We run a young car-recovery service and want the first machines working with our crews this season.
Please design a radio-controlled tracked carrier that lifts a disabled car by its four tyres and carries it out of a car park.

1. We need 40 machines a year. Crews will ask for changes after the first few, so a change must reach the next batch quickly. Drive units must be replaceable from dealers' stock.
2. It carries cars of up to 2,500 kg, with at most 1,400 kg on the heavier axle. Wheelbases run from 2,400 to 3,000 mm, with at least 1,200 mm clear between the tyres of an axle. It may touch only the tyres.
3. It must draw in a car that doesn't roll from 15 m away, with a pull of 18 kN.
4. Between jobs it rides on a trailer with a bed of 4.0 by 2.0 m that takes 2,100 kg, with oil and fuel in the machine. Without a car it stays under 1.7 m high in every working position.
5. It drives at 2 km/h laden and 4 km/h empty, turns on the spot, and takes ramps of 15 degrees laden, up and down.
6. It does 90 minutes of work at full power away from any supply, outdoors and on ventilated parking decks, in rain and road salt, from -10 to 40 °C.
7. Anyone beside the machine, and the operator at a distance, can stop it at once. It must refuse a load that would tip it on level ground.
8. Drivers must see it from all sides in the dark.
9. The maker is a builder of special vehicles, with cutting, forming, machining, welding, painting and electrical assembly in house. Its regular suppliers offer castings, forgings, gears, springs, mouldings, heat treatment, hydraulics and circuit boards.

---

**What a 2,500 kg car asks**

The car puts 1,400 kg on one support and 1,100 kg on another, or 1,250 kg on each, up to 3,000 mm apart. The trailer allows only 4.0 m of machine, so the supports must move apart on site. Three cases size the machine:
- lifting the longest car without tipping
- climbing 15 degrees laden
- turning on the spot laden

**Layout: a ramp that grows**

The power pack sits at the rear as a counterweight. A tilting ramp lies between the tracks. A carriage on it takes the heavy axle, and a wedge-shaped toe on a slide takes the other.

| Choice | Taken | Rejected | Why it loses |
|---|---|---|---|
| Reach | slide with 1,550 mm stroke | one-piece ramp | 3,565 + 1,550 = 5.1 m long; the trailer has 4.0 m |
| Energy | 26 kW petrol engine, hydraulics | battery | 25 kW x 1.5 h / 0.9 = 42 kWh, about 320 kg at 130 Wh/kg; this breaks 2,100 kg |
| Slide section | tube and box girder | tube of 60 x 40 x 5 alone | 1,044 MPa at the mouth |
| Carriage drive | two chains | long central cylinder | the extension cylinder has the centre line |

The tyre points lie 1,454 mm apart with the slide in and 3,004 mm with it out.

**Staying upright with the slide out**

The machine tips about the idlers, 1,324 mm ahead of the sprockets. The toe axle pulls with 1,100 x 9.81 x 2.18 m = 23.5 kN m. The carriage axle holds with 1,400 x 9.81 x 0.82 m = 11.3 kN m. The machine adds an estimated 17.2 kN m, still to be confirmed by weighing. The ratio is 28.5 / 23.5 = 1.21. With 1,250 kg on each axle it is 27.3 / 26.7 = 1.02, which is less than the estimate can vouch for, so the machine may tip. The idlers must move ahead until it reaches 1.33, as on crawler cranes. To clear them, the toe must park further out and the cam rails must lift the carriage higher and further ahead; longer tracks need more torque to turn.

The heavy axle must therefore stand on the carriage. The tilt cylinders are strong enough to lift a load that tips the machine, so pressure transducers on them feed a load limiter. Over the limit it blocks tilt up, slide out and carriage down. Lowering and drawing in stay free.

**The slide at full reach**

The toe axle bends the slide at the mouth pads by 1,250 x 9.81 x 1.77 m = 21.7 kN m, or 10.8 kN m a side. Each girder is 114 mm deep, with 50 x 10 flanges and two 8 mm webs. Its modulus is 67 cm³, which gives 162 MPa before the slide's own weight. Acetal pads carry it at the mouth, and a bronze shoe in the rail's groove holds its tail down.

One cylinder, 63 bore and 45 rod, pushes on the centre line. At full stroke 1,605 mm of rod is free. Taken as hinged at both ends it buckles at 162 kN, and a relief of 125 bar limits the thrust to 39 kN.

**Carriage and tyre supports**

The carriage's wings reach 872 mm from the middle, above the tracks. Cam rails of wear steel lift the carriage past the idlers and set it down beyond them.

Each tyre hangs between a wing and a 40 mm square bar that slides out 330 mm. Even a full 6.9 kN at the bar's tip gives about 220 MPa. Drawn in, the supports measure 1,110 mm over their ends, so they pass between the tyres.

**Axes: needed and given**

| Axis | Needed | Given |
|---|---|---|
| Each track, 15 degrees | 1,060 N m, with 10 per cent rolling resistance | 1,350 rated, 2,000 peak |
| Each track, turning | 0.7 x 43.3 kN x 1.324 / 4 / 1.3 x 0.1375 m = 1,060 N m, plus 300 N m to roll | 2,000 peak; it is just over the rating |
| Tilt | 52 kN m | 85 kN m; two cylinders of 110 bore on an arm of 242 to 267 mm |
| Extension, toe under the tyres | 12.3 kN x (tan 39.6° for slope and tyre friction + 0.5 for the sole on the floor) = 16 kN | 39 kN at the relief's 125 bar |
| Carriage | 1,400 x 9.81 x (sin 16° + 41 / 430 x 970 / 605 for the climb on the cam rails) = 5.9 kN, without the carriage's own weight | 10 kN |
| Winch | 18 kN | 1,200 N m / 58 mm = 20.7 kN |

Each track has a bought gearmotor with a spring brake. A recoil spring loads each idler with 19.7 kN, twice the track's rated pull, so driving within the rating doesn't move it. The ramp turns on hardened 40 mm pins in bronze bushes.

**Forty a year: plate, bar and weld**

At this volume castings would need patterns that every change makes obsolete. Cut and welded steel changes with a drawing.

| Pieces | Material | Process and what it asks |
|---|---|---|
| Frames, ramp, slide, toe, carriage | mostly S355 | laser or saw, welded, painted; pivot bores are cut in line after welding |
| Track sprockets, cam rails | wear steel 450 HB | laser; the cam rails are preheated for welding |
| Track rollers and axles | C45 | turned |
| Pivot pins; their bushes | 42CrMo4; phosphor bronze | turned; pins hardened and ground |
| Slide pads, roller bushes | acetal | cut or turned; they run dry |
| Hood, side boxes | DC01, 2 and 3 mm | laser, folded, powder-coated |
| Tanks | S235, 3 mm | laser, folded, welded tight |

Engine, pump, valves, gearmotors, cylinders, winch, chains, bearings and belts are bought.

**Hoses, wires and stopping**

The hoses to the axes leave the valve bank through one slot in the deck and run forward between the spines. The carriage's two 8 mm hoses pass through an energy chain of 48 mm radius, six hose diameters.

The button on the hood and the radio's stop each open two channels. One drops all valve coils, which also sets the brakes. The other cuts ignition and fuel. A light bar on the ramp's head carries a beacon, white and red lamps, and a marker at each end.

**Assembly and service**

1. Weld, bore and paint the frames.
2. Fit track wheels, gearmotors and belts, then the tilt cylinders, slope sensor and side boxes.
3. On trestles, build the light bar, winch, slide, chains and carriage into the ramp, then crane it in and fit its pins.
4. Fit engine, valves, tanks and hood; fill, bleed and calibrate limiter and slope sensor.

The mouth pads are screwed from below and can be shimmed with the slide in place. The track's grease nipple lies behind an oval cover.

**Check against the brief**

| Need | Verdict |
|---|---|
| 40 a year, quick changes | met: no dedicated moulds or patterns for our own pieces |
| Drive units from dealers' stock | missed for the extension cylinder, whose stop tube makes it a special order, so a dealer must hold finished spares; the others are to be checked with dealers |
| 2,500 kg, wheelbase to 3,000 mm | missed for long, evenly loaded cars; otherwise to be tested: 3,004 mm nominal, and tyre size shifts the contact |
| 1,200 mm between tyres | met: 1,110 mm |
| Touching only the tyres | to be tested with low cars and long bumpers |
| 18 kN from 15 m | missed unless the machine is tied back: the winch pulls 20.7 kN on 20 m of rope, but the empty machine grips with only 0.7 x 18.7 = 13 kN; a 3 t round sling with two shackles, good for 29 kN, must be added to the delivery, and the 24 mm eyes in the deck's two 10 mm side plates hold it at 20,700 / (2 x 24 x 10) = 43 MPa |
| Trailer 4.0 x 2.0 m | met: 3,565 x 1,800 mm at most, which leaves 435 mm for the toe to park further out |
| 2,100 kg | to be weighed once changed: 1,850 kg as drawn and about 60 kg of oil and fuel leave 190 kg for the changes |
| Height 1.7 m | met: about 1,525 mm at the beacon, toe on the floor |
| 2 and 4 km/h | met: 2.2 and 4.4 km/h from 32 L/min a track |
| Turning on the spot | to be tested on dry concrete |
| 15 degrees laden | met with the toe uphill where the foot of the ramp is eased; missed at a sharp foot, where the spines behind the sprockets touch the floor from about 12 degrees and, with wheelbases over about 2,750 mm, the toe, 558 mm up at most, strikes the slope; wedges to ease such a foot must be worked out; missed with the toe downhill |
| 90 minutes | to be tested: 21 L at about 12 L/h gives 1.75 h |
| Weather | to be tested |
| Stops; refusing a tipping load | button missed for someone at the toe, as the only one is on the hood at the rear, so each end of the toe needs a post that folds out past the car and holds one at hand height; radio stop to be tested once the hand transmitter is chosen; limiter and slope sensor to be tested after calibration |
| Seen from all sides | missed from ahead with a car aboard, which hides the light bar, so the toe's posts need lamps as well; to be tested from the side, where the beacon stands 64 mm above the bar: with the ramp level, a driver's eyes at 1.1 m catch its top from about 2 m away, and at 7 mm they would only from 19 m |

Trade-offs still open:
- Toe downhill, the 1,400 + 1,100 kg car tips the machine at an estimated 6 degrees on the longest wheelbase. The limit for use there is 3 degrees, and the limiter doesn't sense slopes. Crews must keep the toe uphill and reverse down ramps; toe first, a sharp crest tips the machine before a sensor can act. Elsewhere a slope sensor on the main beam, wired to the receiver's sixth sensor input, blocks any drive or turn that takes a loaded toe beyond that limit; the way back stays free. The buyer must tell us whether crews always have room to turn round before a ramp; if not, the idlers must move further ahead still.
- A long, heavy car can be taken only with its heavy axle on the carriage. We have yet to ask the buyer whether crews can always reach that end of a parked car.
- The carriage ends its travel with the crest of its wings more than 100 mm above the toe, so a car has to be winched onto it; how locked wheels get up that step must be worked out.
- The toe has no ground rollers; its sole slides on the floor and will wear. The 6 mm plate needs a wear limit and a way to renew it.

The model below doesn't have the open changes yet; idlers, the toe's parking place, cam rails, wedges, and toe posts with their buttons and lamps hold up its release.

design.py (build123d, millimetres) builds the pieces and their assembly, and ends with product, the parts list, where each made piece names the folder of its shop programs. Part 1 of 6:

FILE: design.py
"""Radio-controlled car carrier on two rubber tracks: tilting telescopic ramp, carriage, toe, winch and power pack.

x points to the toe, y to the left, z up; the origin lies on the floor under the sprocket axis.
Pieces of the ramp are drawn about its pivot, x along the rails and z square to them.
"""

from functools import cache
from math import asin, atan2, cos, degrees, dist, hypot, pi, radians, sin, tan

from build123d import *


SIDES = (-1, 1)  # right, left
CLEAR = {3: 3.4, 4: 4.5, 5: 5.5, 6: 6.6, 8: 9, 10: 11, 12: 13.5, 16: 17.5}  # ISO 273 medium
PITCH = {3: 0.5, 4: 0.7, 5: 0.8, 6: 1, 8: 1.25, 10: 1.5, 12: 1.75, 16: 2}
FLATS = {5: 8, 6: 10, 8: 13, 10: 16, 12: 18, 16: 24, 20: 30}
RIVET_HOLE = 4.2
EDGE = 0.5  # lead-in chamfer
PLAY = 0.05  # comes off a running pin
PRESS, BUSH_PLAY = 0.07, 0.1  # onto a pressed bush, and into its bore, which the press closes
SHIM = 1  # takes up what paint and welding leave in a fork
END_PLAY = 1  # at each side of a folded or welded frame that swings on its pins
EDGE_BREAK = 0.3  # brushed off all laser-cut metal edges before folding, and not drawn

# Rubber track 250 x 72 x 48 and its wheels
TRACK_Y, BELT_W, BELT_LINKS, BELT_T, CORD_DEPTH = 650, 250, 48, 22, 9.5
LUG_H, LUG_L, HORN_H, HORN_GAP, HORN_W, BELT_HOLE = 18, 34, 18, 30, 16, (38, 26)
SPROCKET_R, SPROCKET_TEETH, SPROCKET_T, TOOTH_H = 128, 12, 20, 17
IDLER_X, IDLER_R, IDLER_T, IDLER_HUB = 1324, 110, 25, (80, 79)
BELT_Z = LUG_H + BELT_T
SPROCKET_Z, IDLER_Z = BELT_Z + SPROCKET_R, BELT_Z + IDLER_R
ROLLER_XS, ROLLER_D, ROLLER_L, ROLLER_WAIST = (258, 499, 815, 1059), 130, 130, (80, 82)
ROLLER_Z = BELT_Z + ROLLER_D / 2
BEARING_D, BEARING_OD, BEARING_W, BEARING_SPLIT = 30, 62, 17.25, 45  # 30206, 44 kN static against 16 kN at an idler at peak torque
BEARING_SEAT, BEARING_SINK, AXLE_D, WHEEL_BORE, SPACER_L = 61.98, 9, 35, 54, 17.9
SEAL_D, SEAL_W = 40, 7  # DIN 3760
HUB_D, HUB_FLANGE_D, HUB_PCD, HUB_END, HUB_SCREWS = 180, 216, 198, 197, 8
MOTOR_SPIGOT, MOTOR_FLANGE_D, MOTOR_PCD, MOTOR_PLATE_R = 140, 190, 165, 105

# Track frame
FRAME_GAP, FRAME_T, FRAME_LOW, FRAME_SEAM, FRAME_REAR, FRAME_JOINT = 150, 10, 85, 420, 170, 110
FRAME_IN, FRAME_OUT = TRACK_Y - FRAME_GAP / 2, TRACK_Y + FRAME_GAP / 2
INNER_T = 20
FRAME_SPAN = FRAME_IN - INNER_T
FRAME_NOSE = [(1340, FRAME_LOW), (1390, 105), (1390, 205), (1330, 243)]
FRAME_NOTCH, FRAME_HIGH = (580, 738, 128), 265
FRAME_HOLES = [(1012, 218), (1128, 218), (1128, 140), (1240, 218), (1240, 140), (1345, 140)]
REAR_HOLES = [(x, z) for x in (215, 292, 369) for z in (146, 210)]
ROOF_X, ROOF_Z, ROOF_T = (180, 1190), 238, 6
OVAL_AT, OVAL, OVAL_WINDOW, OVAL_SCREWS = (907, 185), (72, 128), (36, 90), 54
LASH_AT, LASH = (1218, 175), (40, 44, 15)
GUARD_X, GUARD_Y, GUARD_Z, GUARD = (290, 1170), 505, 285, 30

# Tensioner
TENSION_Z, RECOIL, BULKHEAD_X, BULKHEAD_T, YOKE_X, YOKE_T = 191, 15, 862, 20, 1150, 20
RECOIL_ROD, RECOIL_GUIDE, PRELOAD_BOLT, PRELOAD_WASHER = 28, 46, 80, (17, 40, 6)
YOKE_ARM, YOKE_H, YOKE_END, YOKE_PIN, YOKE_SCREWS = 25, 60, 1360, 25, 32
YOKE_W = FRAME_GAP - 3
GUIDE_X, GUIDE = (1175, 1380), (20, 10)
SPRING_OD, SPRING_WIRE, SPRING_FITTED, SPRING_FREE, SPRING_COILS = 90, 18, 200, 248, 7  # 19.7 kN fitted, twice the rated pull of a track; 25.8 kN and 810 MPa at full recoil, for preset 51CrV4

# Chassis
MAIN_BEAM_X, MAIN_BEAM_LOW, MAIN_BEAM = 165, 90, (100, 150, 12)  # 87 MPa of shear with the rated car
MAIN_BEAM_Z = MAIN_BEAM_LOW + MAIN_BEAM[1] / 2
MID_BEAM_AT, MID_BEAM = (660, 115), (100, 50, 6)
FRONT_TUBE_AT, FRONT_TUBE = (985, 140), (80, 8)
BELLY_END, BELLY_NOTCH, BELLY_T = 1030, (560, 255), 6
SPINE_Y, SPINE_T = 415, 25
DECK_T, DECK_R, DECK_W, DECK_REAR_W, DECK_STEP = 6, 8, 1580, 1670, -925
DECK_FRONT, DECK_LOW, DECK_KNEE, DECK_BROW, DECK_Z, DECK_REAR, DECK_LIP = -285, 178, -385, -845, 400, -1395, 133
DECK_SLOPE = degrees(atan2(DECK_Z - DECK_LOW, DECK_KNEE - DECK_BROW))
SKIRT_T, SKIRT_EYE = 10, (-890, 330)
SKIRT_EDGE = [(-1300, 375), (-1130, 345), (-905, 297), (-860, 300), (-365, DECK_LIP)]

# Tilt axis
PIVOT, SLOPE, TILT_RANGE = (130, 370), 14.5, (-14.5, 1.5)
PIVOT_PIN, FORK_GAP, FORK_T, TILT_EYE_D, TILT_LUG_R = 40, 52, 15, 76, 42
BOSS_D, BUSH_D, EYE_W, PIVOT_LUG_T, CHEEK_CLAMPS = 70, 48, 48, 25, ((120, 290), (200, 275))
PIN_HEAD, PIN_LOCK = 76, 29
TILT_BASE, TILT_EYE = (270, 140), (690, 10)
TILT_BORE, TILT_ROD, TILT_OD, TILT_STROKE = 110, 50, 125, 75
GAUGE_AT, GAUGE_PORT, TRANSDUCER_L = (0, 80, 90), (14, 12), 52  # on the piston side of the load-holding valve; ISO 6149 M14 x 1.5
FORK_W = FORK_GAP + 2 * FORK_T

# Outer ramp
RAIL_Y, RAIL, RAIL_X, RAIL_Z = 327, (80, 60, 6), (-740, 1682), 150
RAIL_TOP, RAIL_LOW, RAMP_HALF = RAIL_Z + RAIL[1] / 2, RAIL_Z - RAIL[1] / 2, RAIL_Y + RAIL[0] / 2
WEB, KEEL, KEEL_END = (12, 35), (80, 30), 1500
KEEL_TOP = RAIL_LOW - WEB[1]
KEEL_LOW, GROOVE_Z = KEEL_TOP - KEEL[1], KEEL_TOP + WEB[1] / 2
STRIP, STRIP_START, STRIP_SCREWS = (35, 5), -670, range(-620, 1682, 320)
RUN_Z = RAIL_TOP + STRIP[1]
POCKET_XS, POCKET = (-460, 440), (180, 50, 5)
SILL_X, SILL = 1210, (100, 50, 8)
WEDGE_X, WEDGE_PIN, WEDGE_T, WEDGE_GAP, WEDGE_ROLLER = 1335, (1452, 203), 8, 40, 32
MOUTH_L, MOUTH_BLOCK, MOUTH_PAD, MOUTH_BEVEL, MOUTH_SCREWS = 140, (20, 30), (22, 12), 7, 100
SLIDE_PLAY = 1  # at the pads and shoes of the painted weldments
PAD, PAD_SCREWS = (90, 50, 10), 56
SHOE, SHOE_SCREWS = (100, WEB[1] - 2 * SLIDE_PLAY, 25), 64
TRAY_X, TRAY_HALF, TRAY_T = (-385, 1165), 155, 5
TRAY_SLOTS = ((-260, -110, -155, -30), (-260, -110, 92, 140), (195, 290, 46, 82))
DRAG_Y, DRAG_X, DRAG_BRACKET, DRAG_SCREWS, TROUGH_X, TROUGH = 64, -655, (40, 36, 26), 16, (-745, 120), (40, 18, 2)  # energy chain
SADDLE_X, SADDLE, CRADLE_X, CRADLE_T, SADDLE_SCREWS = 1205, (80, 200, 6), 20, 20, 110
STOP_L, STOP_SCREWS = 70, 40
CAM_Y, CAM_T, CAM_TOP = 111, 15, [(140, 123), (500, 164, 400), (950, 181, 400), (1210, 181, 400), (1640, 140, 8)]
CAM_NOSE = [(1640, 92, 8), (1500, KEEL_LOW)]

# Head of the ramp and the carriage drive
HEAD_X, HEAD_T, HEAD_HOSE = (-900, -675), 12, (-162, -84, 100)
LEVEL_Y, LEVEL_SCREWS, COUNTER_D, COUNTER_L = 60, 60, 12, 56
SHAFT_AT, SHAFT_D, SHAFT_Y = (-808, 125), 35, (-371, 275)
CHAIN_Y, CHAIN_PITCH, CHAIN_ROLLER, CHAIN_H, CHAIN_W, CHAIN_INNER = 180, 19.05, 12.07, 16, 22, 11.7  # ISO 606 12B-1
DRIVE_TEETH, RETURN_TEETH, WHEEL_T, RETURN_AT = 16, 13, 10, (1456, 134)
CHAIN_HUB, COUPLING_Y, CROSS_PIN = (60, 40), (-420, -310), 10
COUPLING_PINS = (-395, -335)
PEDESTAL_Y, FLANGE_UNIT, FLANGE_BOLTS = 215, 117, 92  # UCF207
ADAPTER_D, ADAPTER_L, ADAPTER_PCD, ADAPTER_BORE = 190, 50, 160, 66
ORBIT_PILOT, ORBIT_BOLTS, ORBIT_SHAFT, ORBIT_D, ORBIT_L = 82.55, 106.4, 32, 100, 195  # SAE A two-bolt flange
RETURN_GAP, RETURN_T, RETURN_PIN, RETURN_BUSH = 26, 8, 20, 25
RETURN_NOSE = [(1555, 92), (1520, RAIL_TOP)]

# Slide and its cylinder
STROKE, SLIDE_REAR, RAM_Z, RAM_X = 1550, -690, 135, (-610, 1290)
RAM_BORE, RAM_ROD, RAM_OD, RAM_PIN, RAM_GAP, RAM_LUG_T = 63, 45, 73, 25, 32, 10
RAM_PISTON, RAM_GLAND, STOP_TUBE, RAM_FLATS = 45, 45, (55, 150), 48
INNER, INNER_Z = (60, 40, 5), RAIL_Z + 0.2
GIRDER_Y, GIRDER_W, GIRDER_FLANGE, GIRDER_WEB = 258, 50, 10, 8
GIRDER_LIP = 20  # the flanges overhang the outer web
GIRDER_IN, GIRDER_OUT = GIRDER_Y - GIRDER_W / 2, GIRDER_Y + GIRDER_W / 2
GIRDER_LOW = KEEL_LOW + PAD[2] + SLIDE_PLAY
TUBE_END, TUBE_NOSE_T = 1620, 4
SLIDE_SHOE_X = -635
HOME_X, HOME_GAP, HOME_BRACKET = SLIDE_REAR + 15, 4, (40, 20, 6)  # the slide's switch: its place and gap; its bracket's width, nose and thickness

# Toe
TOE_TIP, TOE_SLOPE, TOE_W, BLADE_T = (2105, 66), 13, 1750, 6
TOE_WALL_X, TOE_WALL_T, TOE_HALF = 1872, 8, 855
SOLE_TIP, SOLE_T, SOLE_STEP = (2103.5, 54), 6, 1835
SOLE_RISE = 5.5  # the sole lies flat on the floor with the slide right out
HEEL_T, HEEL_X, TONGUE_X, TONGUE_HALF = 12, 1765, 1480, 95
BLADE_HOLE_X, BLADE_HOLES = 2017, ((107, 36), (631, 20), (779, 36))
TOE_RIB_YS, TOE_RIB_T = (30, 248, 327, 500, 700), 8
STRINGER_X, TAB_YS, TAB_L = 1970, range(30, 781, 150), 30
CHEEK_END, CHEEK_BOLT, CHEEK_HOLE = 2060, (1856, 100), (1987, 79)
TOE_WING_X, TOE_WING_Y, TYRE_X = 1800, 494, 1950
CLEVIS_TOP, CLEVIS_FOOT_X = (1530, 160), 1640
ARM_PIVOT, ARM_PIN, ARM_EAR, ARM_T = (1756, 136), 20, 20, 6
ARM_Y = (420, TOE_HALF + 0.5 + ARM_T)
ARM_REAR, ARM_LOW, ARM_HIGH, ARM_RIB_YS, ARM_HOLE_STEP = 1616, 100, 140, range(510, 841, 110), 140
ARM_SPRING_Y, ARM_SPRING_R, ARM_WIRE, ARM_COILS, ARM_SPRING_HOOK = (433, 487), 18, 4, 13, 1800
ARM_MID, ARM_W = sum(ARM_Y) / 2, ARM_Y[1] - ARM_Y[0]

# Trolley and drawbar
TRAVEL, FLOAT = 1600, 6
TROLLEY_X, TROLLEY_BAR, TROLLEY_T, TROLLEY_PIVOT, TROLLEY_PIN = (HEAD_X[1], -545), (77, 10), 12, (-595, 150), 24
TROLLEY_IN, TROLLEY_Z, TROLLEY_SHOE_X = RAMP_HALF + 1, RUN_Z + 2, -607
ANCHOR_X, ANCHOR_SCREWS = -650, 26
DRAW_AT, DRAW_RISE, DRAW_T, DRAW_HALF, DRAW_SKIRT = (-635, 208), 6, 6, 391, 252
DRAW_EDGE = [(DRAW_SKIRT, 345), (590, 75), (725, 55)]
DRAW_SLOT, HITCH_BOLTS, HITCH_T = (95, 255, 50), (645, 695), 12
DRAW_FLOOR_Z, DRAW_FLOOR_T, DRAW_FLOOR_X, DRAW_FLOOR_Y = 195, 5, (-465, -382, -60), 355
DRAW_RIB_T, DRAW_RIB_START, DRAW_RIB_INSET = 8, 210, 8
HITCH_X, HITCH_HALF, HITCH_CHEEK_T = 490, 98, 20
FOLLOWER_AT, FOLLOWER_D, FOLLOWER_W, FOLLOWER_STUD = (10, 150), 52, 24, (20, 40.5)  # NUKR52

# Carriage
BEAM_X, BEAM_Z, BEAM, BEAM_HALF = 185, 258, (120, 50, 5), 535
BEAM_VENT_X = 167
CAR_HALF, CAR_T, CAR_LOW, COVER_T, COVER_REAR = 530, 10, 195, 5, 262
COVER_TOP, COVER_BROW, COVER_NOSE = 285, 665, (728, 228)
COVER_SCREWS, COVER_SCREW_Y, LEDGE = (300, 450, 640), 500, (40, 6)
WHEEL_D, WHEEL_WALL, CAR_AXLE, CAR_BUSH_L = 80, 8, 25, 25
CAR_BUSH_PLAY = 0.7  # acetal shut in by a steel tube swells into its bore, by 0.6 at 120 C
WHEEL_Z = RUN_Z + WHEEL_D / 2
REAR_WHEEL_X, REAR_WHEEL_Y, NOSE_WHEEL_X, NOSE_WHEEL_Y = 68, (200, 396), 690, (235, 490)
WING_Y, WING_T, WING_TOP = (BEAM_HALF, 872), 5, [(112, 273), (177, 273), (295, 205)]
WING_ROLLER_AT, WING_ROLLER_Y, WING_ROLLER = (56, 238), (600, 861), (50, 5)
WING_EAR_R = 26
SPAR_AT, SPAR = (145, 240), (50, 50, 5)
LOOP_AT, LOOP_D, LOOP_W, LOOP_OUT = (170, 235), 10, 60, 900
SUPPORT_X, SUPPORT_Z, SUPPORT, SLEEVE, SUPPORT_STROKE = 565, 248, 40, (50, 50, 4), 330
JACK_X, JACK_BASE_Y, JACK_OD, JACK_BORE, JACK_ROD, JACK_STUD, JACK_LUG_T = 617, 60, 35, 25, 16, 24, 15
JACK_VALVE, JACK_PIPE = (14, 55, -15, 15, 30, 100), 22

# Gantry and winch
GANTRY_AT, GANTRY_LEAN, GANTRY_D, GANTRY_T = (-790, 225), 2, 200, 3
LEG_Y, LEG_H, LEG_HOLE, LEG_WINDOW = (250, 300), 570, (15, 400, 64), (-65, 55, 45, 265)
FOOT_T, FOOT_Y, FOOT_BOLTS = 8, (215, 335), (150, 86)
BAR_HALF, BAR_H, BAR_END_T = 773, 115, 5
BAR_Z, BAR_TOP = LEG_H + BAR_H / 2, LEG_H + BAR_H
LAMP_Y, LAMP_D, LAMP_HOLE, TAIL, TAIL_SCREWS, SWITCH_YS = 690, 80, 66, (88, 46), 70, (425, 490)
MARKER_SCREWS, BEACON = 64, (76, 64)
AERIAL_X, BAR_GROMMET = 45, 25
WINCH_AT, WINCH_FEET, WINCH_R = (-15, -40, 135), (114.3, 254), 95
WINCH_END, FAIRLEAD_X, FAIRLEAD_BOLTS = 165, 120, (254, 110)

# Hood
HOOD_HALF, HOOD_T, HOOD_END_T = 840, 2, 3
HOOD_REAR, HOOD_FRONT, HOOD_TOP, HOOD_SILL, HOOD_LOW = -1415, -916, 1020, 420, 378
HOOD_EAVE, HOOD_RIDGE, HOOD_HEEL = 931, -1316, -1280
HATCH_Y, HATCH_LOW, HATCH_LIP, HATCH_GAP, APRON_LOW, POST_W = (-795, -40), 448, 983, 2, 785, 35
MESH_HOLE, MESH_PITCH, END_MESH_AT, END_MESH = 22, 28.5, (-1168, 664), (14, 16)
REAR_MESH = ((615, 665, 12, 16), (272, 779, 7, 8), (201, 551, 12, 8))  # y, z, columns, rows
HOOD_WINDOW, STOP_Y = (460, 570, 80), 63
HOOD_SLOT, HOOD_END_HOLES = (785, 20, 76), ((-1050, 968), (-973, 968), (-973, 907))
SHIELD_X, SHIELD_Y, SHIELD_LOW = -1300, (30, 160), 690
KEY_PANEL_AT, KEY_PANEL, METER_AT, METER_D = (102, 812), 96, (103, 713), 82
DOOR_HINGE_YS, LID_HINGE_YS, LID_LATCH_YS, DOOR_LATCH_YS, DOOR_LATCH_Z = (-730, -85), (-745, -85), (-665, -158), (-739, -77), 852
HOOD_NOSE = [(-810, 975), (-810, 943), (-665, 888), (-665, 515)]
HOOD_NOSE_WINDOW = [(-945, 550), (-705, 550), (-705, 862), (-839, 917), (-945, 935)]
HOOD_FOOT_Y, HOOD_FOOT_XS = 815, (-1300, -980)
HINGE, HINGE_RIVETS, HINGE_PIN_Z, LATCH_RIVETS, LATCH_PIN = 50, 30, 6, (45, 70), (-57, 10)
LATCH_DRAW, LATCH_GUIDE, HORN, KEEPER_RIVETS = 8, 5, (12, 8, 5), 46
DOOR_STOP, DOOR_STOP_Y = (10, 15), (-830, 10)
SWITCH_D, STOP_D, METER_BODY = 16, 22, 60
STAY_LUG, STAY_PIN, STRUT_STROKE, STRUT_OUT = (30, 40, 6), 8, 125, 12
STRUT_Y, STRUT_BASE_Z, STRUT_EYE_X, CORD_YS, CORD_Z = -140, 915, -1230, (-775, -815), 860

# Side boxes
BOX_Y, BOX_W, BOX_T, BOX_R, BOX_REAR, BOX_TOP = 611, 326, 2, 4, -590, 572
BOX_RIDGE, BOX_EAVE, BOX_SPLIT, BOX_HINGES, BOX_LATCH_X = -380, 520, 485, 216, -555
HANDLE_X, HANDLE_L, BOX_LID_GAP = -545, 94, 0.5
BOX_SCREW_XS, BOX_SCREWS, BOX_CABLE, SHELF_Z, SHELF_W, SHELF_T = (-335, -490), 270, (-550, 478), 292, 210, 6
BOX_SEAL, BOX_DRAIN = (10, 6, 1.7), (-365, 8)
BATTERY, BATTERY_LEDGE, BATTERY_LID, BATTERY_X, BATTERY_BOLTS = (175, 207, 190), (7, 10.5), 30, -440, 204  # EN 50342 LN1 with hold-down B13
POLE, FUSE_STUD, BATTERY_NOTCH = 18, 45, (4, 14)
BOARD, BOARD_X, BOARD_HOLES, BOARD_LIFT = (120, 180), -500, (106, 166), 15
PLUGS = {"supply": (-44, 67), "fan": (28, 67), "lamps": (43, 67), "stop": (-52, 8), "radio": (-36, 8), "valves": (-3, 8), "commands": (-3, -73), "engine": (50, 8)}  # on the board
RECEIVER, RECEIVER_X, RECEIVER_COAX = (110, 160, 70), -360, (20, 55)

# Power pack
TANK_T, TANK_R, TANK_FOOT = 3, 4, 10
OIL_X, OIL_Y, OIL_Z = (-1145, -922), (-785, -60), (DECK_Z + TANK_FOOT, 750)
OIL_FILLER, OIL_FILTER, OIL_SUCTION, OIL_FOOT_YS, OIL_SCREW_XS = (-968, -520), (-1050, -620), (-1065, 585), (-690, -150), (-1115, -950)
OIL_HATCH, OIL_DRAIN, OIL_GLASS, OIL_LEAK, BAFFLE_TOP = (-1037, -330), (-1030, -280), (-480, 680), (-1120, 470), 640
HATCH_D, HATCH_PCD, HATCH_SCREWS, RING_T, SOCKET = 130, 165, 6, 12, (20, 32, 10)
SUCTION_PIPE, SUCTION_R, SUCTION_OUT, SUCTION_DROP = (42.4, 2), 90, 45, 145
FUEL_X, FUEL_Y, FUEL_Z, FUEL_FILLER, FUEL_OUTLET = (-890, -667), (440, 770), (595, 900), (-739, 713), (-850, 500)
FUEL_FOOT_X, FUEL_SCREW_YS = -760, (490, 720)
NECK_D, FILTER_D, FILTER_BOLTS, FUEL_BORE, FUEL_NIPPLE = 45, 70, 100, 8, (14, 20)
ENGINE_AT, ENGINE_FEET, MOUNT, CRANK_H = (-1165, 370), (230, 160), (50, 25), 160
ENGINE_FACE, BELL_L, BELL_PCD, PUMP_BOLTS, PUMP_PILOT = 270, 102, 165, 106.4, 82.55  # SAE J609 face, SAE A pump flange
CRANK_END, PUMP_END, SHAFT_KEY_L = (28.6, 6.35), (19.05, 4.76), 30  # diameter and square key of the SAE J609 and SAE A shaft ends
JAW_D, JAW_HUB, JAW_ZS = 65, 35, (3, 93)  # jaw coupling size 28, for 69 N m at the relief pressure
PUMP_PORTS, ELBOW_END = (50, 120), 105
CRANK_Z = DECK_Z + MOUNT[1] + CRANK_H
VALVE_AT, VALVE, VALVE_SECTIONS, VALVE_BOLTS = (-1275, -470), (130, 400, 110), 7, (90, 360)
HOSE_SLOT, LOOM_HOLES, GROMMET_D, SPINE_HOLE = (-1305, -1245, -252, -4), ((-1178, -680), (-1360, 478)), 36, (-620, 32)
COOLER_AT, COOLER, COOLER_BOLTS = (-1275, -757), (230, 60, 400), 170


# Planes, places and sketch tools

RAMP = Pos(PIVOT[0], 0, PIVOT[1]) * Rot(0, SLOPE, 0)
DRAWBAR = RAMP * Pos(DRAW_AT[0], 0, DRAW_AT[1]) * Rot(0, -DRAW_RISE, 0)
GANTRY = RAMP * Pos(GANTRY_AT[0], 0, GANTRY_AT[1]) * Rot(0, GANTRY_LEAN, 0)
BLADE = Pos(TOE_TIP[0], 0, TOE_TIP[1]) * Rot(0, TOE_SLOPE, 0)
SOLE = Pos(SOLE_TIP[0], 0, SOLE_TIP[1]) * Rot(0, SOLE_RISE, 0)
BEVEL = Pos((HOOD_REAR + HOOD_RIDGE) / 2, 0, (HOOD_EAVE + HOOD_TOP) / 2) * Rot(0, -degrees(atan2(HOOD_TOP - HOOD_EAVE, HOOD_RIDGE - HOOD_REAR)), 0)
FLOOR = Location()


def side(y=0):
    """The plane at y with x across and z up; it extrudes toward -y."""
    return Plane.XZ.offset(-y)


def front(x=0):
    """The plane at x with y across and z up; it extrudes toward +x."""
    return Plane.YZ.offset(x)


def top(z=0):
    return Plane.XY.offset(z)


def moved(point, source, target=FLOOR):
    """An (x, z) point of one frame, as another frame sees it."""
    p = (target.inverse() * source * Pos(point[0], 0, point[1])).position
    return p.X, p.Z


def deck_z(x, below=0):
    """Height of the deck's slope at x, or of a face that lies so far below it."""
    return DECK_LOW + (DECK_KNEE - x) * tan(radians(DECK_SLOPE)) - below / cos(radians(DECK_SLOPE))


def on_slope(x):
    return Pos(x, 0, deck_z(x)) * Rot(0, DECK_SLOPE, 0)


def under_blade(x):
    return x, TOE_TIP[1] + (TOE_TIP[0] - x) * tan(radians(TOE_SLOPE)) - BLADE_T / cos(radians(TOE_SLOPE))


def under_head(x):
    """The underside of the head's top plate, at x along the ramp."""
    return x, GANTRY_AT[1] - (x - GANTRY_AT[0]) * tan(radians(GANTRY_LEAN)) - HEAD_T / cos(radians(GANTRY_LEAN))


def at_toe_wall(z):
    """How far along the ramp a line at height z meets the toe's wall."""
    return (TOE_WALL_X - PIVOT[0] - z * sin(radians(SLOPE))) / cos(radians(SLOPE))


def over_sole(x, above=SOLE_T):
    """A point at x, so far above the toe's underside."""
    return x, SOLE_TIP[1] + (SOLE_TIP[0] - x) * tan(radians(SOLE_RISE)) + above / cos(radians(SOLE_RISE))


def on_sole(x, above=SOLE_T):
    return moved(over_sole(x, above), FLOOR, SOLE)[0]


def at_sole(z):
    """How far along the ramp a line at height z meets the toe's underside."""
    x, high = moved(SOLE_TIP, FLOOR, RAMP)
    return x - (high - z) / tan(radians(SLOPE - SOLE_RISE))


def under_drawbar(x, below):
    """At x along the ramp, so far below the drawbar's top."""
    return x, DRAW_AT[1] + (x - DRAW_AT[0]) * tan(radians(DRAW_RISE)) - below / cos(radians(DRAW_RISE))


def ring_of(pcd, count, start=0):
    return [(pcd / 2 * cos(a), pcd / 2 * sin(a)) for a in (radians(start + 360 * k / count) for k in range(count))]


def grid(dx, dy, x=0, y=0):
    """The corners of a rectangle about (x, y); two points if one side is 0."""
    return sorted({(x + i * dx / 2, y + j * dy / 2) for i in SIDES for j in SIDES})


def both_ways(points):
    """A half outline at +y, closed by its mirror image."""
    return [*points, *((p[0], -p[1], *p[2:]) for p in reversed(points))]


def outline(points, mode=Mode.ADD):
    """A polygon; a corner's third number is its radius."""
    face = Face(Wire.make_polygon([p[:2] for p in points]))
    for p in points:
        if len(p) > 2:
            face = face.fillet_2d(p[2], [face.vertices().sort_by_distance((*p[:2], 0))[0]])
    add(face if face.normal_at().Z > 0 else -face, mode=mode)


def panel(x0, x1, y0, y1, radius=0, mode=Mode.ADD):
    outline([(*p, radius) if radius else p for p in ((x0, y0), (x1, y0), (x1, y1), (x0, y1))], mode)


def discs(d, *points, mode=Mode.ADD):
    with Locations(*points):
        Circle(d / 2, mode=mode)


def holes(d, *points):
    discs(d, *points, mode=Mode.SUBTRACT)


def mesh(x, y, columns, rows):
    """The square holes of a grille."""
    return [Pos(x, y) * place * Face.make_rect(MESH_HOLE, MESH_HOLE) for place in GridLocations(MESH_PITCH, MESH_PITCH, columns, rows).local_locations]


def pierce(plane, faces, depth):
    add(Compound([Solid.extrude(plane * face, plane.z_dir * depth) for face in faces]), mode=Mode.SUBTRACT)


def beside(path, t):
    """The line that runs t to the left of a path."""
    ways = [atan2(b[1] - a[1], b[0] - a[0]) for a, b in zip(path, path[1:])]
    line = []
    for p, before, after in zip(path, [ways[0], *ways], [*ways, ways[-1]]):
        turn = (after - before + pi) % (2 * pi) - pi
        reach = t / cos(turn / 2)
        line.append((p[0] - reach * sin(before + turn / 2), p[1] + reach * cos(before + turn / 2)))
    return line


def folded(path, t, r):
    """The section of a sheet that lies to the left of a path, bent with inside radius r."""
    one, other = list(path), beside(path, t)
    for k, (a, b, c) in enumerate(zip(path, path[1:], path[2:]), 1):
        left = (b[0] - a[0]) * (c[1] - b[1]) > (b[1] - a[1]) * (c[0] - b[0])
        one[k], other[k] = (*b, r + t * left), (*other[k], r + t * (not left))
    outline(one + other[::-1])


def box_section(w, h, wall):
    """Hollow section to EN 10210, outer corners 1.5 walls."""
    RectangleRounded(w, h, 1.5 * wall)
    RectangleRounded(w - 2 * wall, h - 2 * wall, 0.5 * wall, mode=Mode.SUBTRACT)


def drilled(d, depth):
    """The half section of a blind hole from its mouth down, with the drill's point."""
    return [(d / 2, 0), (d / 2, -depth), (0, -depth - 0.3 * d)]


def tapped(d, depth):
    """The same for a thread of that depth, drilled three pitches deeper."""
    return [(d / 2, 0), (d / 2, -depth), *((r, z - depth) for r, z in drilled(d - PITCH[d], 3 * PITCH[d]))]


@cache
def tapped_hole(d, depth):
    with BuildPart() as hole:
        with BuildSketch(Plane.XZ):
            outline([(0, 0), *tapped(d, depth)])
        revolve()
    return hole.part


def facing(point, way, across=None):
    """A place at a point, with its z along a way."""
    return Plane(point, across or ((0, 1, 0) if abs(way[0]) > 0.9 else (1, 0, 0)), way).location


def tap(d, depth, *places):
    with Locations(*places):
        add(tapped_hole(d, depth), mode=Mode.SUBTRACT)


def block(x0, x1, y0, y1, z0, z1, mode=Mode.ADD):
    with Locations(((x0 + x1) / 2, (y0 + y1) / 2, (z0 + z1) / 2)):
        Box(x1 - x0, y1 - y0, z1 - z0, mode=mode)


def post(d, a, b, mode=Mode.ADD):
    """A cylinder from one point to another."""
    way = Vector(b) - Vector(a)
    add(Solid.make_cylinder(d / 2, way.length, Plane(a, z_dir=way)), mode=mode)


def piped(d, *corners):
    """A rod through corners, bent round each."""
    with BuildPart(mode=Mode.PRIVATE) as rod:
        with BuildLine() as path:
            FilletPolyline(*corners, radius=d)
        with BuildSketch(Plane(corners[0], z_dir=Vector(corners[1]) - Vector(corners[0]))):
            Circle(d / 2)
        sweep(path=path.line)
    add(rod.part)


def mirrored(half):
    """A half profile above z = 0, closed by its mirror image below."""
    return [*half, *((r, -z) for r, z in reversed(half))]


def loop_of(c1, r1, c2, r2):
    """A belt's line round two wheels: its length, and a function from the way along it, counted
    from the first wheel's rearmost point over the top, to the point and the outward angle."""
    gap, lean = dist(c1, c2), atan2(c2[1] - c1[1], c2[0] - c1[0])
    upper, lower = lean + pi / 2 - asin((r1 - r2) / gap), lean - pi / 2 + asin((r1 - r2) / gap)
    run = (gap**2 - (r1 - r2) ** 2) ** 0.5
    length = 2 * run + r1 * (2 * pi - upper + lower) + r2 * (upper - lower)

    def at(s):
        s = (s - r1 * (pi - upper)) % length
        for centre, r, start, arc, slide in ((c1, r1, upper, 0, run), (c2, r2, upper, r2 * (upper - lower), 0), (c2, r2, lower, 0, run), (c1, r1, lower, length, 0)):
            if s <= arc + slide:
                angle, along = (start - s / r, 0) if arc else (start, s)
                return centre[0] + r * cos(angle) + along * sin(angle), centre[1] + r * sin(angle) - along * cos(angle), degrees(angle)
            s -= arc + slide

    return length, at


def wrapped(c1, r1, c2, r2, mode=Mode.ADD):
    """The area inside a belt round two wheels."""
    lean, spread = atan2(c2[1] - c1[1], c2[0] - c1[0]), pi / 2 - asin((r1 - r2) / dist(c1, c2))
    on = lambda c, r, a: (c[0] + r * cos(lean + a), c[1] + r * sin(lean + a))
    rear = Edge.make_three_point_arc(on(c1, r1, spread), on(c1, r1, pi), on(c1, r1, -spread))
    nose = Edge.make_three_point_arc(on(c2, r2, -spread), on(c2, r2, 0), on(c2, r2, spread))
    add(Face(Wire([rear, Edge.make_line(rear @ 1, nose @ 0), nose, Edge.make_line(nose @ 1, rear @ 0)])), mode=mode)


# Standard parts


@cache
def make_hex_bolt(d, length):
    with BuildPart() as bolt:
        with BuildSketch():
            RegularPolygon(FLATS[d] / 2, 6, major_radius=False)
        extrude(amount={6: 4, 8: 5.3, 10: 6.4, 12: 7.5, 16: 10}[d])
        post(d, (0, 0, 0), (0, 0, -length))
    return bolt.part


@cache
def make_socket_screw(head, d, length):
    """Cap (ISO 4762), button (ISO 7380) or countersunk (ISO 10642) screw."""
    cap = {3: 2.75, 4: 3.5, 5: 4.25, 6: 5, 8: 6.5, 10: 8, 12: 9}[d]
    rim = {
        "cap": [(d / 2, 0), (cap, 0), (cap, d), (0, d)],
        "button": [(d / 2, 0), (0.9 * d, 0), (0.8 * d, 0.25 * d), (0.45 * d, 0.55 * d), (0, 0.55 * d)],
        "sunk": [(d / 2, -0.62 * d), (1.12 * d, 0), (0, 0)],
    }[head]
    with BuildPart() as screw:
        with BuildSketch(Plane.XZ):
            outline([(0, -length), (d / 2, -length), *rim])
        revolve()
        with BuildSketch(top(rim[-1][1])):
            RegularPolygon(d * (0.4 if head == "cap" else 0.31), 6, major_radius=False)
        extrude(amount=-0.4 * d, mode=Mode.SUBTRACT)
    return screw.part


@cache
def make_nut(d):
    with BuildPart() as nut:
        with BuildSketch():
            RegularPolygon(FLATS[d] / 2, 6, major_radius=False)
            holes(d, (0, 0))
        extrude(amount={6: 5.2, 8: 6.8, 10: 8.4, 12: 10.8, 16: 14.8, 20: 18}[d])
    return nut.part


@cache
def make_lock_nut(d):
    with BuildPart() as nut:
        add(make_nut(d))
        with BuildSketch():
            Circle(FLATS[d] / 2 - 0.5)
            holes(d, (0, 0))
        extrude(amount={10: 11.4, 12: 14.4}[d])
    return nut.part


@cache
def make_ring(bore, outside, height):
    """Washer, bearing ring, dowel or rod, standing on z = 0."""
    with BuildPart() as ring:
        with BuildSketch():
            Circle(outside / 2)
            if bore:
                holes(bore, (0, 0))
        extrude(amount=height)
    return ring.part


@cache
def make_rivet(grip):
    with BuildPart() as rivet:
        with BuildSketch(Plane.XZ):
            outline([(0, 2.4), (2.2, 1.8), (3.5, 0), (2, 0), (2, -grip), (3.5, -grip), (2.2, -grip - 1.8), (0, -grip - 2.4)])
        revolve()
    return rivet.part


# Track units


def make_rubber_track():
    rear, nose = (0, SPROCKET_Z), (IDLER_X, IDLER_Z)
    length, at = loop_of(rear, SPROCKET_R + CORD_DEPTH, nose, IDLER_R + CORD_DEPTH)
    links = lambda phase: [Pos(x, 0, z) * Rot(0, 90 - a, 0) for x, z, a in (at((k + phase) * length / BELT_LINKS) for k in range(BELT_LINKS))]
    skin, half = BELT_T - CORD_DEPTH, LUG_L / 2
    with BuildPart() as lug:
        with BuildSketch(top(skin - 2)):
            outline([(-half + 8, 16), (half + 8, 16), (half, 50), (half, BELT_W / 2), (-half, BELT_W / 2), (-half, 50)])
        extrude(amount=LUG_H + 2, taper=14)
    with BuildPart() as horn:
        with BuildSketch(side()):
            outline([(-16, 2 - CORD_DEPTH), (16, 2 - CORD_DEPTH), (7, -CORD_DEPTH - HORN_H), (-7, -CORD_DEPTH - HORN_H)])
        extrude(amount=HORN_W / 2, both=True)
    with BuildPart() as belt:
        with BuildSketch(side()):
            wrapped(rear, SPROCKET_R + BELT_T, nose, IDLER_R + BELT_T)
            wrapped(rear, SPROCKET_R, nose, IDLER_R, Mode.SUBTRACT)
        extrude(amount=BELT_W / 2, both=True)
        with Locations(*links(0)):
            Box(*BELT_HOLE, 2 * BELT_T, mode=Mode.SUBTRACT)
        with Locations(*links(0.25), *(link * Rot(0, 0, 180) for link in links(0.75))):
            add(lug.part)
        with Locations(*(link * Pos(0, s * (HORN_GAP + HORN_W) / 2, 0) for link in links(0.5) for s in SIDES)):
            add(horn.part)
        split(bisect_by=top())  # the lugs that bear are pressed flat
    return belt.part


def make_gearmotor():
    with BuildPart() as motor:
        with BuildSketch(Plane.XZ):
            spigot = MOTOR_SPIGOT / 2 - PLAY / 2
            outline([(0, -110), (62, -110), (66, -104), (66, -16), (spigot, -14), (spigot, 0), (MOTOR_FLANGE_D / 2, 0), (MOTOR_FLANGE_D / 2, 22), (60, 22), (60, 110), (0, 110)])
        revolve()
        block(-45, 45, -40, 40, -142, -110)  # counterbalance valve with the ports
        for x, y in ring_of(MOTOR_PCD, HUB_SCREWS, 22.5):
            post(12, (x, y, 0), (x, y, 20), Mode.SUBTRACT)
    return motor.part


def make_gearmotor_hub():
    seat, r = (FRAME_GAP - SPROCKET_T) / 2, HUB_D / 2 - PLAY / 2
    with BuildPart() as hub:
        with BuildSketch(Plane.XZ):
            outline([(60.05, 22.1), (r, 22.1), (r, seat - 20), (HUB_FLANGE_D / 2, seat - 20), (HUB_FLANGE_D / 2, seat), (r, seat), (r, HUB_END - 2), (r - 2, HUB_END),
                     (r - 9, HUB_END), (r - 9, HUB_END - 3), (r - 13, HUB_END - 3), (r - 13, HUB_END), (0, HUB_END), (0, 110.1), (60.05, 110.1)])
        revolve()
        for x, y in ring_of(HUB_PCD, HUB_SCREWS):
            post(10, (x, y, seat - 20), (x, y, seat), Mode.SUBTRACT)
        for x, y in ring_of(100, 2, 60):
            post(16, (x, y, HUB_END - 2), (x, y, HUB_END), Mode.SUBTRACT)  # oil plugs
    return hub.part


def make_track_sprocket():
    with BuildPart() as sprocket:
        with BuildSketch():
            Circle(SPROCKET_R - 0.1)
            with PolarLocations(0, SPROCKET_TEETH):
                outline([(SPROCKET_R - 4, -17), (SPROCKET_R + TOOTH_H, -7, 4), (SPROCKET_R + TOOTH_H, 7, 4), (SPROCKET_R - 4, 17)])
            holes(HUB_D, (0, 0))
            holes(CLEAR[10], *ring_of(HUB_PCD, HUB_SCREWS))
        extrude(amount=SPROCKET_T)
    return sprocket.part


def bearing_bore(length):
    """From the middle of a wheel out to its face: the bore, then the seat of the bearing and its seal."""
    end, seat = length / 2, length / 2 - BEARING_SINK - BEARING_W
    return [(WHEEL_BORE / 2, seat), (BEARING_SEAT / 2, seat), (BEARING_SEAT / 2, end - EDGE), (BEARING_OD / 2 + EDGE, end)]


def make_track_roller():
    r, end, (waist, gap) = ROLLER_D / 2, ROLLER_L / 2, ROLLER_WAIST
    with BuildPart() as roller:
        with BuildSketch(Plane.XZ):
            outline(mirrored([*bearing_bore(ROLLER_L), (r - 2, end), (r, end - 2), (r, gap / 2), (waist / 2, gap / 2)]))
        revolve()
    return roller.part


def make_roller_axle():
    end, shoulder, r = FRAME_GAP / 2 - SHIM, ROLLER_L / 2 - BEARING_SINK - BEARING_W, BEARING_D / 2
    with BuildPart() as axle:
        with BuildSketch(Plane.XZ):
            outline(mirrored([(AXLE_D / 2, shoulder), (r, shoulder), (r, end - EDGE), (r - EDGE, end), (0, end)]))
        revolve()
        tap(16, 30, Pos(0, 0, end), Rot(180, 0, 0) * Pos(0, 0, end))
    return axle.part


def make_bearing_spacer():
    """Between a bearing's inner ring and the frame or yoke: it takes the track's side thrust, and the seal runs on it."""
    with BuildPart() as spacer:
        with BuildSketch(Plane.XZ):
            outline(sleeve_profile(BEARING_D + 0.1, SEAL_D, SPACER_L))
        revolve()
    return spacer.part


def make_wheel_seal():
    """Its lip is drawn 0.2 into the spacer that it runs on."""
    r, lip = BEARING_OD / 2, SEAL_D / 2
    with BuildPart() as seal:
        with BuildSketch(Plane.XZ):
            outline([(r, 0), (r, SEAL_W), (lip + 1, SEAL_W), (lip + 1, 3), (lip - 0.2, 2), (lip + 1, 0)])
        revolve()
    return seal.part


def make_idler_disc():
    with BuildPart() as disc:
        with BuildSketch():
            Circle(IDLER_R)
            holes(IDLER_HUB[0] + 0.4, (0, 0))
            holes(34, *ring_of(148, 6))
        extrude(amount=IDLER_T / 2, both=True)
    return disc.part


def make_idler_hub():
    r, end = IDLER_HUB[0] / 2, IDLER_HUB[1] / 2
    with BuildPart() as hub:
        with BuildSketch(Plane.XZ):
            outline(mirrored([*bearing_bore(IDLER_HUB[1]), (r - 1, end), (r, end - 1)]))
        revolve()
    return hub.part


def make_idler_axle():
    end, shoulder, r, tip = YOKE_W / 2, IDLER_HUB[1] / 2 - BEARING_SINK - BEARING_W, BEARING_D / 2, (YOKE_PIN - PLAY) / 2
    with BuildPart() as axle:
        with BuildSketch(Plane.XZ):
            outline(mirrored([(AXLE_D / 2, shoulder), (r, shoulder), (r, end - YOKE_ARM - EDGE), (r - EDGE, end - YOKE_ARM), (tip, end - YOKE_ARM), (tip, end - 1 - EDGE), (tip - EDGE, end - 1), (0, end - 1)]))
        revolve()
    return axle.part


def make_yoke_arm():
    rear = YOKE_X + YOKE_T - IDLER_X
    with BuildPart() as arm:
        with BuildSketch(side()):
            outline([(rear, -YOKE_H / 2), (YOKE_END - IDLER_X, -YOKE_H / 2, 8), (YOKE_END - IDLER_X, YOKE_H / 2, 8), (rear, YOKE_H / 2)])
            holes(YOKE_PIN, (0, 0))
        extrude(amount=YOKE_ARM / 2, both=True)
        tap(12, 24, *(facing((rear, 0, s * YOKE_SCREWS / 2), (-1, 0, 0)) for s in SIDES))
    return arm.part


def make_yoke_plate():
    with BuildPart() as plate:
        with BuildSketch(front()):
            panel(-YOKE_W / 2, YOKE_W / 2, -YOKE_H / 2, YOKE_H / 2, 4)
            discs(SPRING_OD, (0, TENSION_Z - IDLER_Z))
            holes(RECOIL_ROD + 0.5, (0, TENSION_Z - IDLER_Z))
            holes(CLEAR[12], *grid(YOKE_W - YOKE_ARM, YOKE_SCREWS))
        extrude(amount=YOKE_T)
    return plate.part


def make_recoil_spring():
    with BuildPart() as spring:
        with BuildSketch():
            Circle(SPRING_OD / 2)
            holes(SPRING_OD - 2 * SPRING_WIRE, (0, 0))
        extrude(amount=SPRING_FITTED)
    return spring.part


YOKE_FACE = YOKE_X - BULKHEAD_X - BULKHEAD_T

def make_grease_cylinder():
    """From the bulkhead forward: the cylinder, the spring's seat, and its guide rod, into which the preload bolt draws the yoke's plate.
    Grease pushes the seat out to set the track's sag; it is drawn at that setting, in one piece"""
    seat, stop, end, nipple = YOKE_FACE - SPRING_FITTED, YOKE_FACE - RECOIL, YOKE_FACE + YOKE_T, OVAL_AT[0] - BULKHEAD_X - BULKHEAD_T
    with BuildPart() as cylinder:
        with BuildSketch(Plane.XZ):
            outline([(0, 0), (25, 0), (25, seat - 10), (SPRING_OD / 2, seat - 10), (SPRING_OD / 2, seat), (RECOIL_GUIDE / 2, seat), (RECOIL_GUIDE / 2, stop),
                     (RECOIL_ROD / 2, stop), (RECOIL_ROD / 2, end), (0, end)])
        revolve()
        post(12, (0, 0, nipple), (50, 0, nipple))  # grease nipple, behind the oval cover
        post(12, (0, 0, 0), (0, 0, 18), Mode.SUBTRACT)
        post(16, (0, 0, end), (0, 0, end - PRELOAD_BOLT), Mode.SUBTRACT)
    return cylinder.part


def make_frame_outer_plate():
    x0, x1, high = FRAME_NOTCH
    with BuildPart() as plate:
        with BuildSketch(side()):
            outline([(FRAME_SEAM, FRAME_LOW), (x0, FRAME_LOW), (x0, high, 6), (x1, high, 6), (x1, FRAME_LOW), *FRAME_NOSE, (FRAME_SEAM, FRAME_HIGH)])
            with Locations(OVAL_AT):
                SlotOverall(OVAL_WINDOW[1], OVAL_WINDOW[0], rotation=90, mode=Mode.SUBTRACT)
            holes(6, *grid(OVAL_SCREWS, 0, *OVAL_AT))
            holes(CLEAR[10], *FRAME_HOLES)
            holes(CLEAR[16], *((x, ROLLER_Z) for x in ROLLER_XS[1:]))
        extrude(amount=FRAME_T / 2, both=True)
    return plate.part


def make_frame_rear_plate():
    with BuildPart() as plate:
        with BuildSketch(side()):
            outline([(FRAME_REAR, FRAME_LOW, 20), (FRAME_SEAM, FRAME_LOW), (FRAME_SEAM, FRAME_HIGH), (FRAME_REAR, FRAME_HIGH, 10)])
            holes(CLEAR[10], *REAR_HOLES)
            holes(CLEAR[16], (ROLLER_XS[0], ROLLER_Z))
        extrude(amount=FRAME_T / 2, both=True)
    return plate.part


def make_frame_inner_plate():
    low, x = MAIN_BEAM_LOW - 15, MAIN_BEAM_X + MAIN_BEAM[0] / 2 + 10  # room for the seam round the main beam
    with BuildPart() as plate:
        with BuildSketch(side()):
            outline([(FRAME_JOINT, low), (x, low), (x + 20, FRAME_LOW), *FRAME_NOSE, (FRAME_SEAM, FRAME_HIGH), (FRAME_JOINT, FRAME_HIGH)])
            holes(CLEAR[16], *((x, ROLLER_Z) for x in ROLLER_XS))
        extrude(amount=INNER_T / 2, both=True)
    return plate.part


def make_motor_plate():
    r = MOTOR_PLATE_R
    with BuildPart() as plate:
        with BuildSketch():
            outline([(FRAME_JOINT, FRAME_LOW - SPROCKET_Z), (FRAME_JOINT, FRAME_HIGH - SPROCKET_Z), (20, r), (-r, r, r - 5), (-r, -r, r - 5), (20, -r)])
            holes(MOTOR_SPIGOT, (0, 0))
            holes(CLEAR[12], *ring_of(MOTOR_PCD, HUB_SCREWS, 22.5))
        extrude(amount=INNER_T / 2, both=True)
    return plate.part


def make_frame_roof():
    with BuildPart() as roof:
        with BuildSketch():
            panel(*ROOF_X, -FRAME_GAP / 2, FRAME_GAP / 2)
        extrude(amount=ROOF_T)
    return roof.part


def make_bulkhead():
    with BuildPart() as plate:
        with BuildSketch(front()):
            panel(-FRAME_GAP / 2, FRAME_GAP / 2, ROLLER_Z + 50 - TENSION_Z, ROOF_Z - TENSION_Z)
            holes(CLEAR[12], (0, 0))
        extrude(amount=BULKHEAD_T)
    return plate.part


def make_yoke_guide():
    with BuildPart() as guide:
        with BuildSketch(front()):
            Rectangle(*GUIDE)
        extrude(amount=GUIDE_X[1] - GUIDE_X[0])
    return guide.part


def make_oval_cover():
    with BuildPart() as cover:
        with BuildSketch():
            SlotOverall(OVAL[1], OVAL[0], rotation=90)
            holes(CLEAR[6], *grid(OVAL_SCREWS, 0))
        extrude(amount=3)
    return cover.part


def make_lashing_eye():
    out, high, t = LASH
    with BuildPart() as eye:
        with BuildSketch(front()):
            outline([(0, -high / 2), (out, -high / 2, 18), (out, high / 2, 18), (0, high / 2)])
            holes(18, (out - high / 2 + 2, 0))
        extrude(amount=t / 2, both=True)
    return eye.part


def make_guard_rail():
    with BuildPart() as rail:
        with BuildSketch(front()):
            box_section(GUARD, GUARD, 3)
        extrude(amount=GUARD_X[1] - GUARD_X[0])
    return rail.part


def make_guard_post():
    y0, y1, plate, high = GUARD_Y - GUARD / 2, GUARD_Y + GUARD / 2, FRAME_SPAN, GUARD_Z + GUARD / 2
    with BuildPart() as bracket:
        with BuildSketch(front()):
            outline([(y0, high), (y0, 195, 20), (plate, 180), (plate, 235), (y1, 235, 6), (y1, high)])
        extrude(amount=FRAME_T / 2, both=True)
    return bracket.part


# Chassis


def make_main_beam():
    with BuildPart() as beam:
        with BuildSketch(side()):
            box_section(*MAIN_BEAM)
        extrude(amount=FRAME_SPAN, both=True)
        with BuildSketch(front(-MAIN_BEAM[0] / 2)):
            discs(5, *grid(LEVEL_SCREWS, 0, LEVEL_Y))  # for the slope sensor, at mid-height between the pivots, where the beam is hardly stressed
        extrude(amount=MAIN_BEAM[2], mode=Mode.SUBTRACT)
    return beam.part


def make_middle_beam():
    with BuildPart() as beam:
        with BuildSketch(side()):
            box_section(*MID_BEAM)
        extrude(amount=FRAME_SPAN, both=True)
    return beam.part


def make_front_tube():
    with BuildPart() as tube:
        with BuildSketch(side()):
            Circle(FRONT_TUBE[0] / 2)
            holes(FRONT_TUBE[0] - 2 * FRONT_TUBE[1], (0, 0))
        extrude(amount=FRAME_SPAN, both=True)
    return tube.part


def make_belly_plate():
    with BuildPart() as plate:
        with BuildSketch():
            outline(both_ways([(BELLY_END, FRAME_SPAN), (BELLY_NOTCH[0], FRAME_SPAN), (*BELLY_NOTCH, 20), (MAIN_BEAM_X, BELLY_NOTCH[1])]))
            holes(90, *((ROLLER_XS[2], s * (FRAME_SPAN - 15)) for s in SIDES))  # room for the socket at the rollers' bolts
        extrude(amount=-BELLY_T)
    return plate.part


def make_pivot_cheek():
    x0, x1, low, high = MAIN_BEAM_X - MAIN_BEAM[0] / 2, MAIN_BEAM_X + MAIN_BEAM[0] / 2, MAIN_BEAM_LOW + 10, MAIN_BEAM_LOW + MAIN_BEAM[1]
    with BuildPart() as cheek:
        with BuildSketch(side()):
            wrapped(PIVOT, 45, TILT_BASE, TILT_LUG_R)
            outline([(PIVOT[0] - 45, low), (TILT_BASE[0], TILT_BASE[1] - TILT_LUG_R), PIVOT, (PIVOT[0] - 45, PIVOT[1])])
            panel(x0, x1, low - 10, high, mode=Mode.SUBTRACT)
            holes(PIVOT_PIN, PIVOT, TILT_BASE)
            holes(8, (PIVOT[0] - PIN_LOCK, PIVOT[1]), (TILT_BASE[0] + PIN_LOCK, TILT_BASE[1]))  # on the unloaded side of each pin
            holes(CLEAR[6], *CHEEK_CLAMPS)  # to screw it down for boring
        extrude(amount=FORK_T / 2, both=True)
    return cheek.part


DECK_PATH = [(DECK_FRONT, DECK_LIP), (DECK_FRONT, DECK_LOW), (DECK_KNEE, DECK_LOW), (DECK_BROW, DECK_Z), (DECK_REAR, DECK_Z)]
DECK_SCREWS = [
    *((x, s * HOOD_FOOT_Y) for x in HOOD_FOOT_XS for s in SIDES), *((x, y) for x in OIL_SCREW_XS for y in OIL_FOOT_YS),
    *grid(*VALVE_BOLTS, *VALVE_AT), *grid(COOLER_BOLTS, 0, *COOLER_AT),
]
BOX_SEATS = [place * Pos(0, s * BOX_Y + k * BOX_SCREWS / 2, 0) for place in (Pos(BOX_SCREW_XS[0], 0, DECK_LOW), on_slope(BOX_SCREW_XS[1])) for s in SIDES for k in SIDES]
BOX_CABLES = [on_slope(BOX_CABLE[0]) * Pos(0, s * BOX_CABLE[1], 0) for s in SIDES]
FUEL_SEATS = [on_slope(FUEL_FOOT_X) * Pos(x, y, 0) for x in (-40, 40) for y in FUEL_SCREW_YS]


def under_deck():
    """The deck's underside from the front lip to the rear edge, with the radii of its bends."""
    _, lip, knee, brow, rear = beside(DECK_PATH, DECK_T)
    return [(*lip, DECK_R), (*knee, DECK_R + DECK_T), (*brow, DECK_R), rear]


def make_deck():
    with BuildPart() as deck:
        with BuildSketch(side()):
            folded(DECK_PATH, DECK_T, DECK_R)
        extrude(amount=DECK_REAR_W / 2, both=True)
        with BuildSketch(top()):
            for s in SIDES:
                panel(DECK_STEP, 0, s * DECK_W / 2, s * DECK_REAR_W, mode=Mode.ADD)
        extrude(amount=DECK_Z, mode=Mode.SUBTRACT)
        with BuildSketch(top(DECK_Z)):
            discs(CLEAR[8], *DECK_SCREWS)
            discs(CLEAR[10], *grid(*ENGINE_FEET, *ENGINE_AT))
            discs(GROMMET_D, *LOOM_HOLES)
            discs(SOCKET[1] + 12, OIL_DRAIN)
            panel(*HOSE_SLOT, 12)
        extrude(amount=-DECK_T, mode=Mode.SUBTRACT)
        with Locations(*BOX_SEATS):
            Cylinder(3, 3 * DECK_T, mode=Mode.SUBTRACT)
        with Locations(*BOX_CABLES):
            Cylinder(GROMMET_D / 2, 3 * DECK_T, mode=Mode.SUBTRACT)
        with Locations(*((BOX_DRAIN[0], s * BOX_Y, DECK_LOW) for s in SIDES)):
            Cylinder(BOX_DRAIN[1] / 2, 3 * DECK_T, mode=Mode.SUBTRACT)
        with Locations(*FUEL_SEATS):
            Cylinder(CLEAR[8] / 2, 3 * DECK_T, mode=Mode.SUBTRACT)
    return deck.part


def make_spine():
    lip, *under = under_deck()
    x, low, high = MAIN_BEAM_X - MAIN_BEAM[0] / 2, MAIN_BEAM_LOW + 8, MAIN_BEAM_LOW + 92
    with BuildPart() as spine:
        with BuildSketch(side()):
            outline([(x, low), (x, high), (DECK_FRONT + 1, high), (DECK_FRONT + 1, DECK_LIP - 1), (lip[0], DECK_LIP - 1), lip, *under,
                     (DECK_REAR, DECK_Z - 8), (-1300, 355), (-900, 300, 100), (DECK_KNEE, 75, 100), (-150, 75, 100)])
            holes(SPINE_HOLE[1], (SPINE_HOLE[0], deck_z(SPINE_HOLE[0], SPINE_HOLE[1] + DECK_T)))
        extrude(amount=SPINE_T / 2, both=True)
    return spine.part


def make_skirt():
    lip, *under = under_deck()
    with BuildPart() as skirt:
        with BuildSketch(side()):
            outline([(lip[0], DECK_LIP), lip, *under, (DECK_REAR, DECK_Z - 8), *SKIRT_EDGE])
            holes(24, SKIRT_EYE)
        extrude(amount=SKIRT_T / 2, both=True)
    return skirt.part


# Pins and cylinders


def make_pin(d, grip, head_d=None):
    """A headed pin, its head on z = 0; a screw and a cap keep it in."""
    r, head, end = (d - PLAY) / 2, (head_d or d + 10) / 2, -grip - 0.3
    with BuildPart() as pin:
        with BuildSketch(Plane.XZ):
            outline([(0, 6), (head - 1, 6), (head, 5), (head, 0), (r, 0), (r, end + 1), (r - 1, end), (0, end)])
        revolve()
        tap(8, 18, facing((0, 0, end), (0, 0, -1)))
    return pin.part


def make_pivot_pin():
    """For the ramp's pivots and both ends of its cylinders; grease goes in at the head and out in the middle.
    A screw through its head locks it to the fork, so that it turns in the bush only."""
    with BuildPart() as pin:
        add(make_pin(PIVOT_PIN, FORK_W, PIN_HEAD))
        post(CLEAR[8], (PIN_LOCK, 0, 0), (PIN_LOCK, 0, 6), Mode.SUBTRACT)
        with BuildSketch(Plane.XZ):
            outline([(0, 6), (3, 6), (3, -2), *((r, z - 2) for r, z in drilled(5, FORK_W / 2 + 2))])
        revolve(mode=Mode.SUBTRACT)
        post(4, (0, -PIVOT_PIN, -FORK_W / 2), (0, PIVOT_PIN, -FORK_W / 2), Mode.SUBTRACT)
    return pin.part


def make_grease_nipple():
    with BuildPart() as nipple:
        with BuildSketch(Plane.XZ):
            outline([(0, -6), (3, -6), (3, 3), (2.3, 5), (3.25, 8), (2, 10), (0, 10)])
        revolve()
        with BuildSketch():
            RegularPolygon(3.5, 6, major_radius=False)
        extrude(amount=3)
    return nipple.part


def make_ram_pin():
    return make_pin(RAM_PIN, RAM_GAP + 2 * RAM_LUG_T)


def make_return_pin():
    return make_pin(RETURN_PIN, RETURN_GAP + 2 * RETURN_T)


def make_pin_cap(d):
    with BuildPart() as cap:
        with BuildSketch():
            Circle(d / 2)
            holes(CLEAR[8], (0, 0))
        extrude(amount=4)
    return cap.part


def make_large_pin_cap():
    return make_pin_cap(PIVOT_PIN + 10)


def make_small_pin_cap():
    return make_pin_cap(RAM_PIN + 7)


def make_barrel(od, bore, rod, start, stroke, piston, gland, pin, eye, width, valve=None):
    """A cylinder's barrel along z from its base pin, with the room in which the piston runs."""
    floor = start + 15
    with BuildPart() as barrel:
        with BuildSketch(Plane.XZ):
            outline([(0, start), (od / 2, start), (od / 2, floor + stroke + piston + gland), (rod / 2 + PLAY, floor + stroke + piston + gland), (rod / 2 + PLAY, floor + stroke + piston),
                     (bore / 2, floor + stroke + piston), (bore / 2, floor), (0, floor)])
        revolve()
        with BuildSketch(side()):
            Circle(eye / 2)
            panel(-eye * 0.4, eye * 0.4, 0, start)
            holes(pin, (0, 0))
        extrude(amount=width / 2, both=True)
        if valve:
            block(*valve)  # load-holding valve with both ports
    return barrel.part


def make_rod(bore, rod, piston_at, piston, length, pin, eye, width):
    with BuildPart() as ram:
        post(bore - 2 * PLAY, (0, 0, piston_at), (0, 0, piston_at + piston))
        post(rod, (0, 0, piston_at), (0, 0, length - eye * 0.4 if eye else length))
        if eye:
            with BuildSketch(side()):
                discs(eye, (0, length))
                holes(pin, (0, length))
            extrude(amount=width / 2, both=True)
        else:
            post(pin, (0, 0, length), (0, 0, length + JACK_STUD))
    return ram.part


TILT_LENGTH = dist(TILT_BASE, moved(TILT_EYE, RAMP))
TILT_OUT = 8
JACK_LENGTH = CAR_HALF + 1 - JACK_BASE_Y


def make_tilt_barrel():
    with BuildPart() as barrel:
        add(make_barrel(TILT_OD, TILT_BORE, TILT_ROD, 55, TILT_STROKE, 50, 60, PIVOT_PIN, TILT_EYE_D, EYE_W, (-25, 25, TILT_OD / 2 - 8, TILT_OD / 2 + 35, GAUGE_AT[2], 190)))
        post(GAUGE_PORT[0], GAUGE_AT, (*GAUGE_AT[:2], GAUGE_AT[2] + GAUGE_PORT[1] + 3), Mode.SUBTRACT)
    return barrel.part
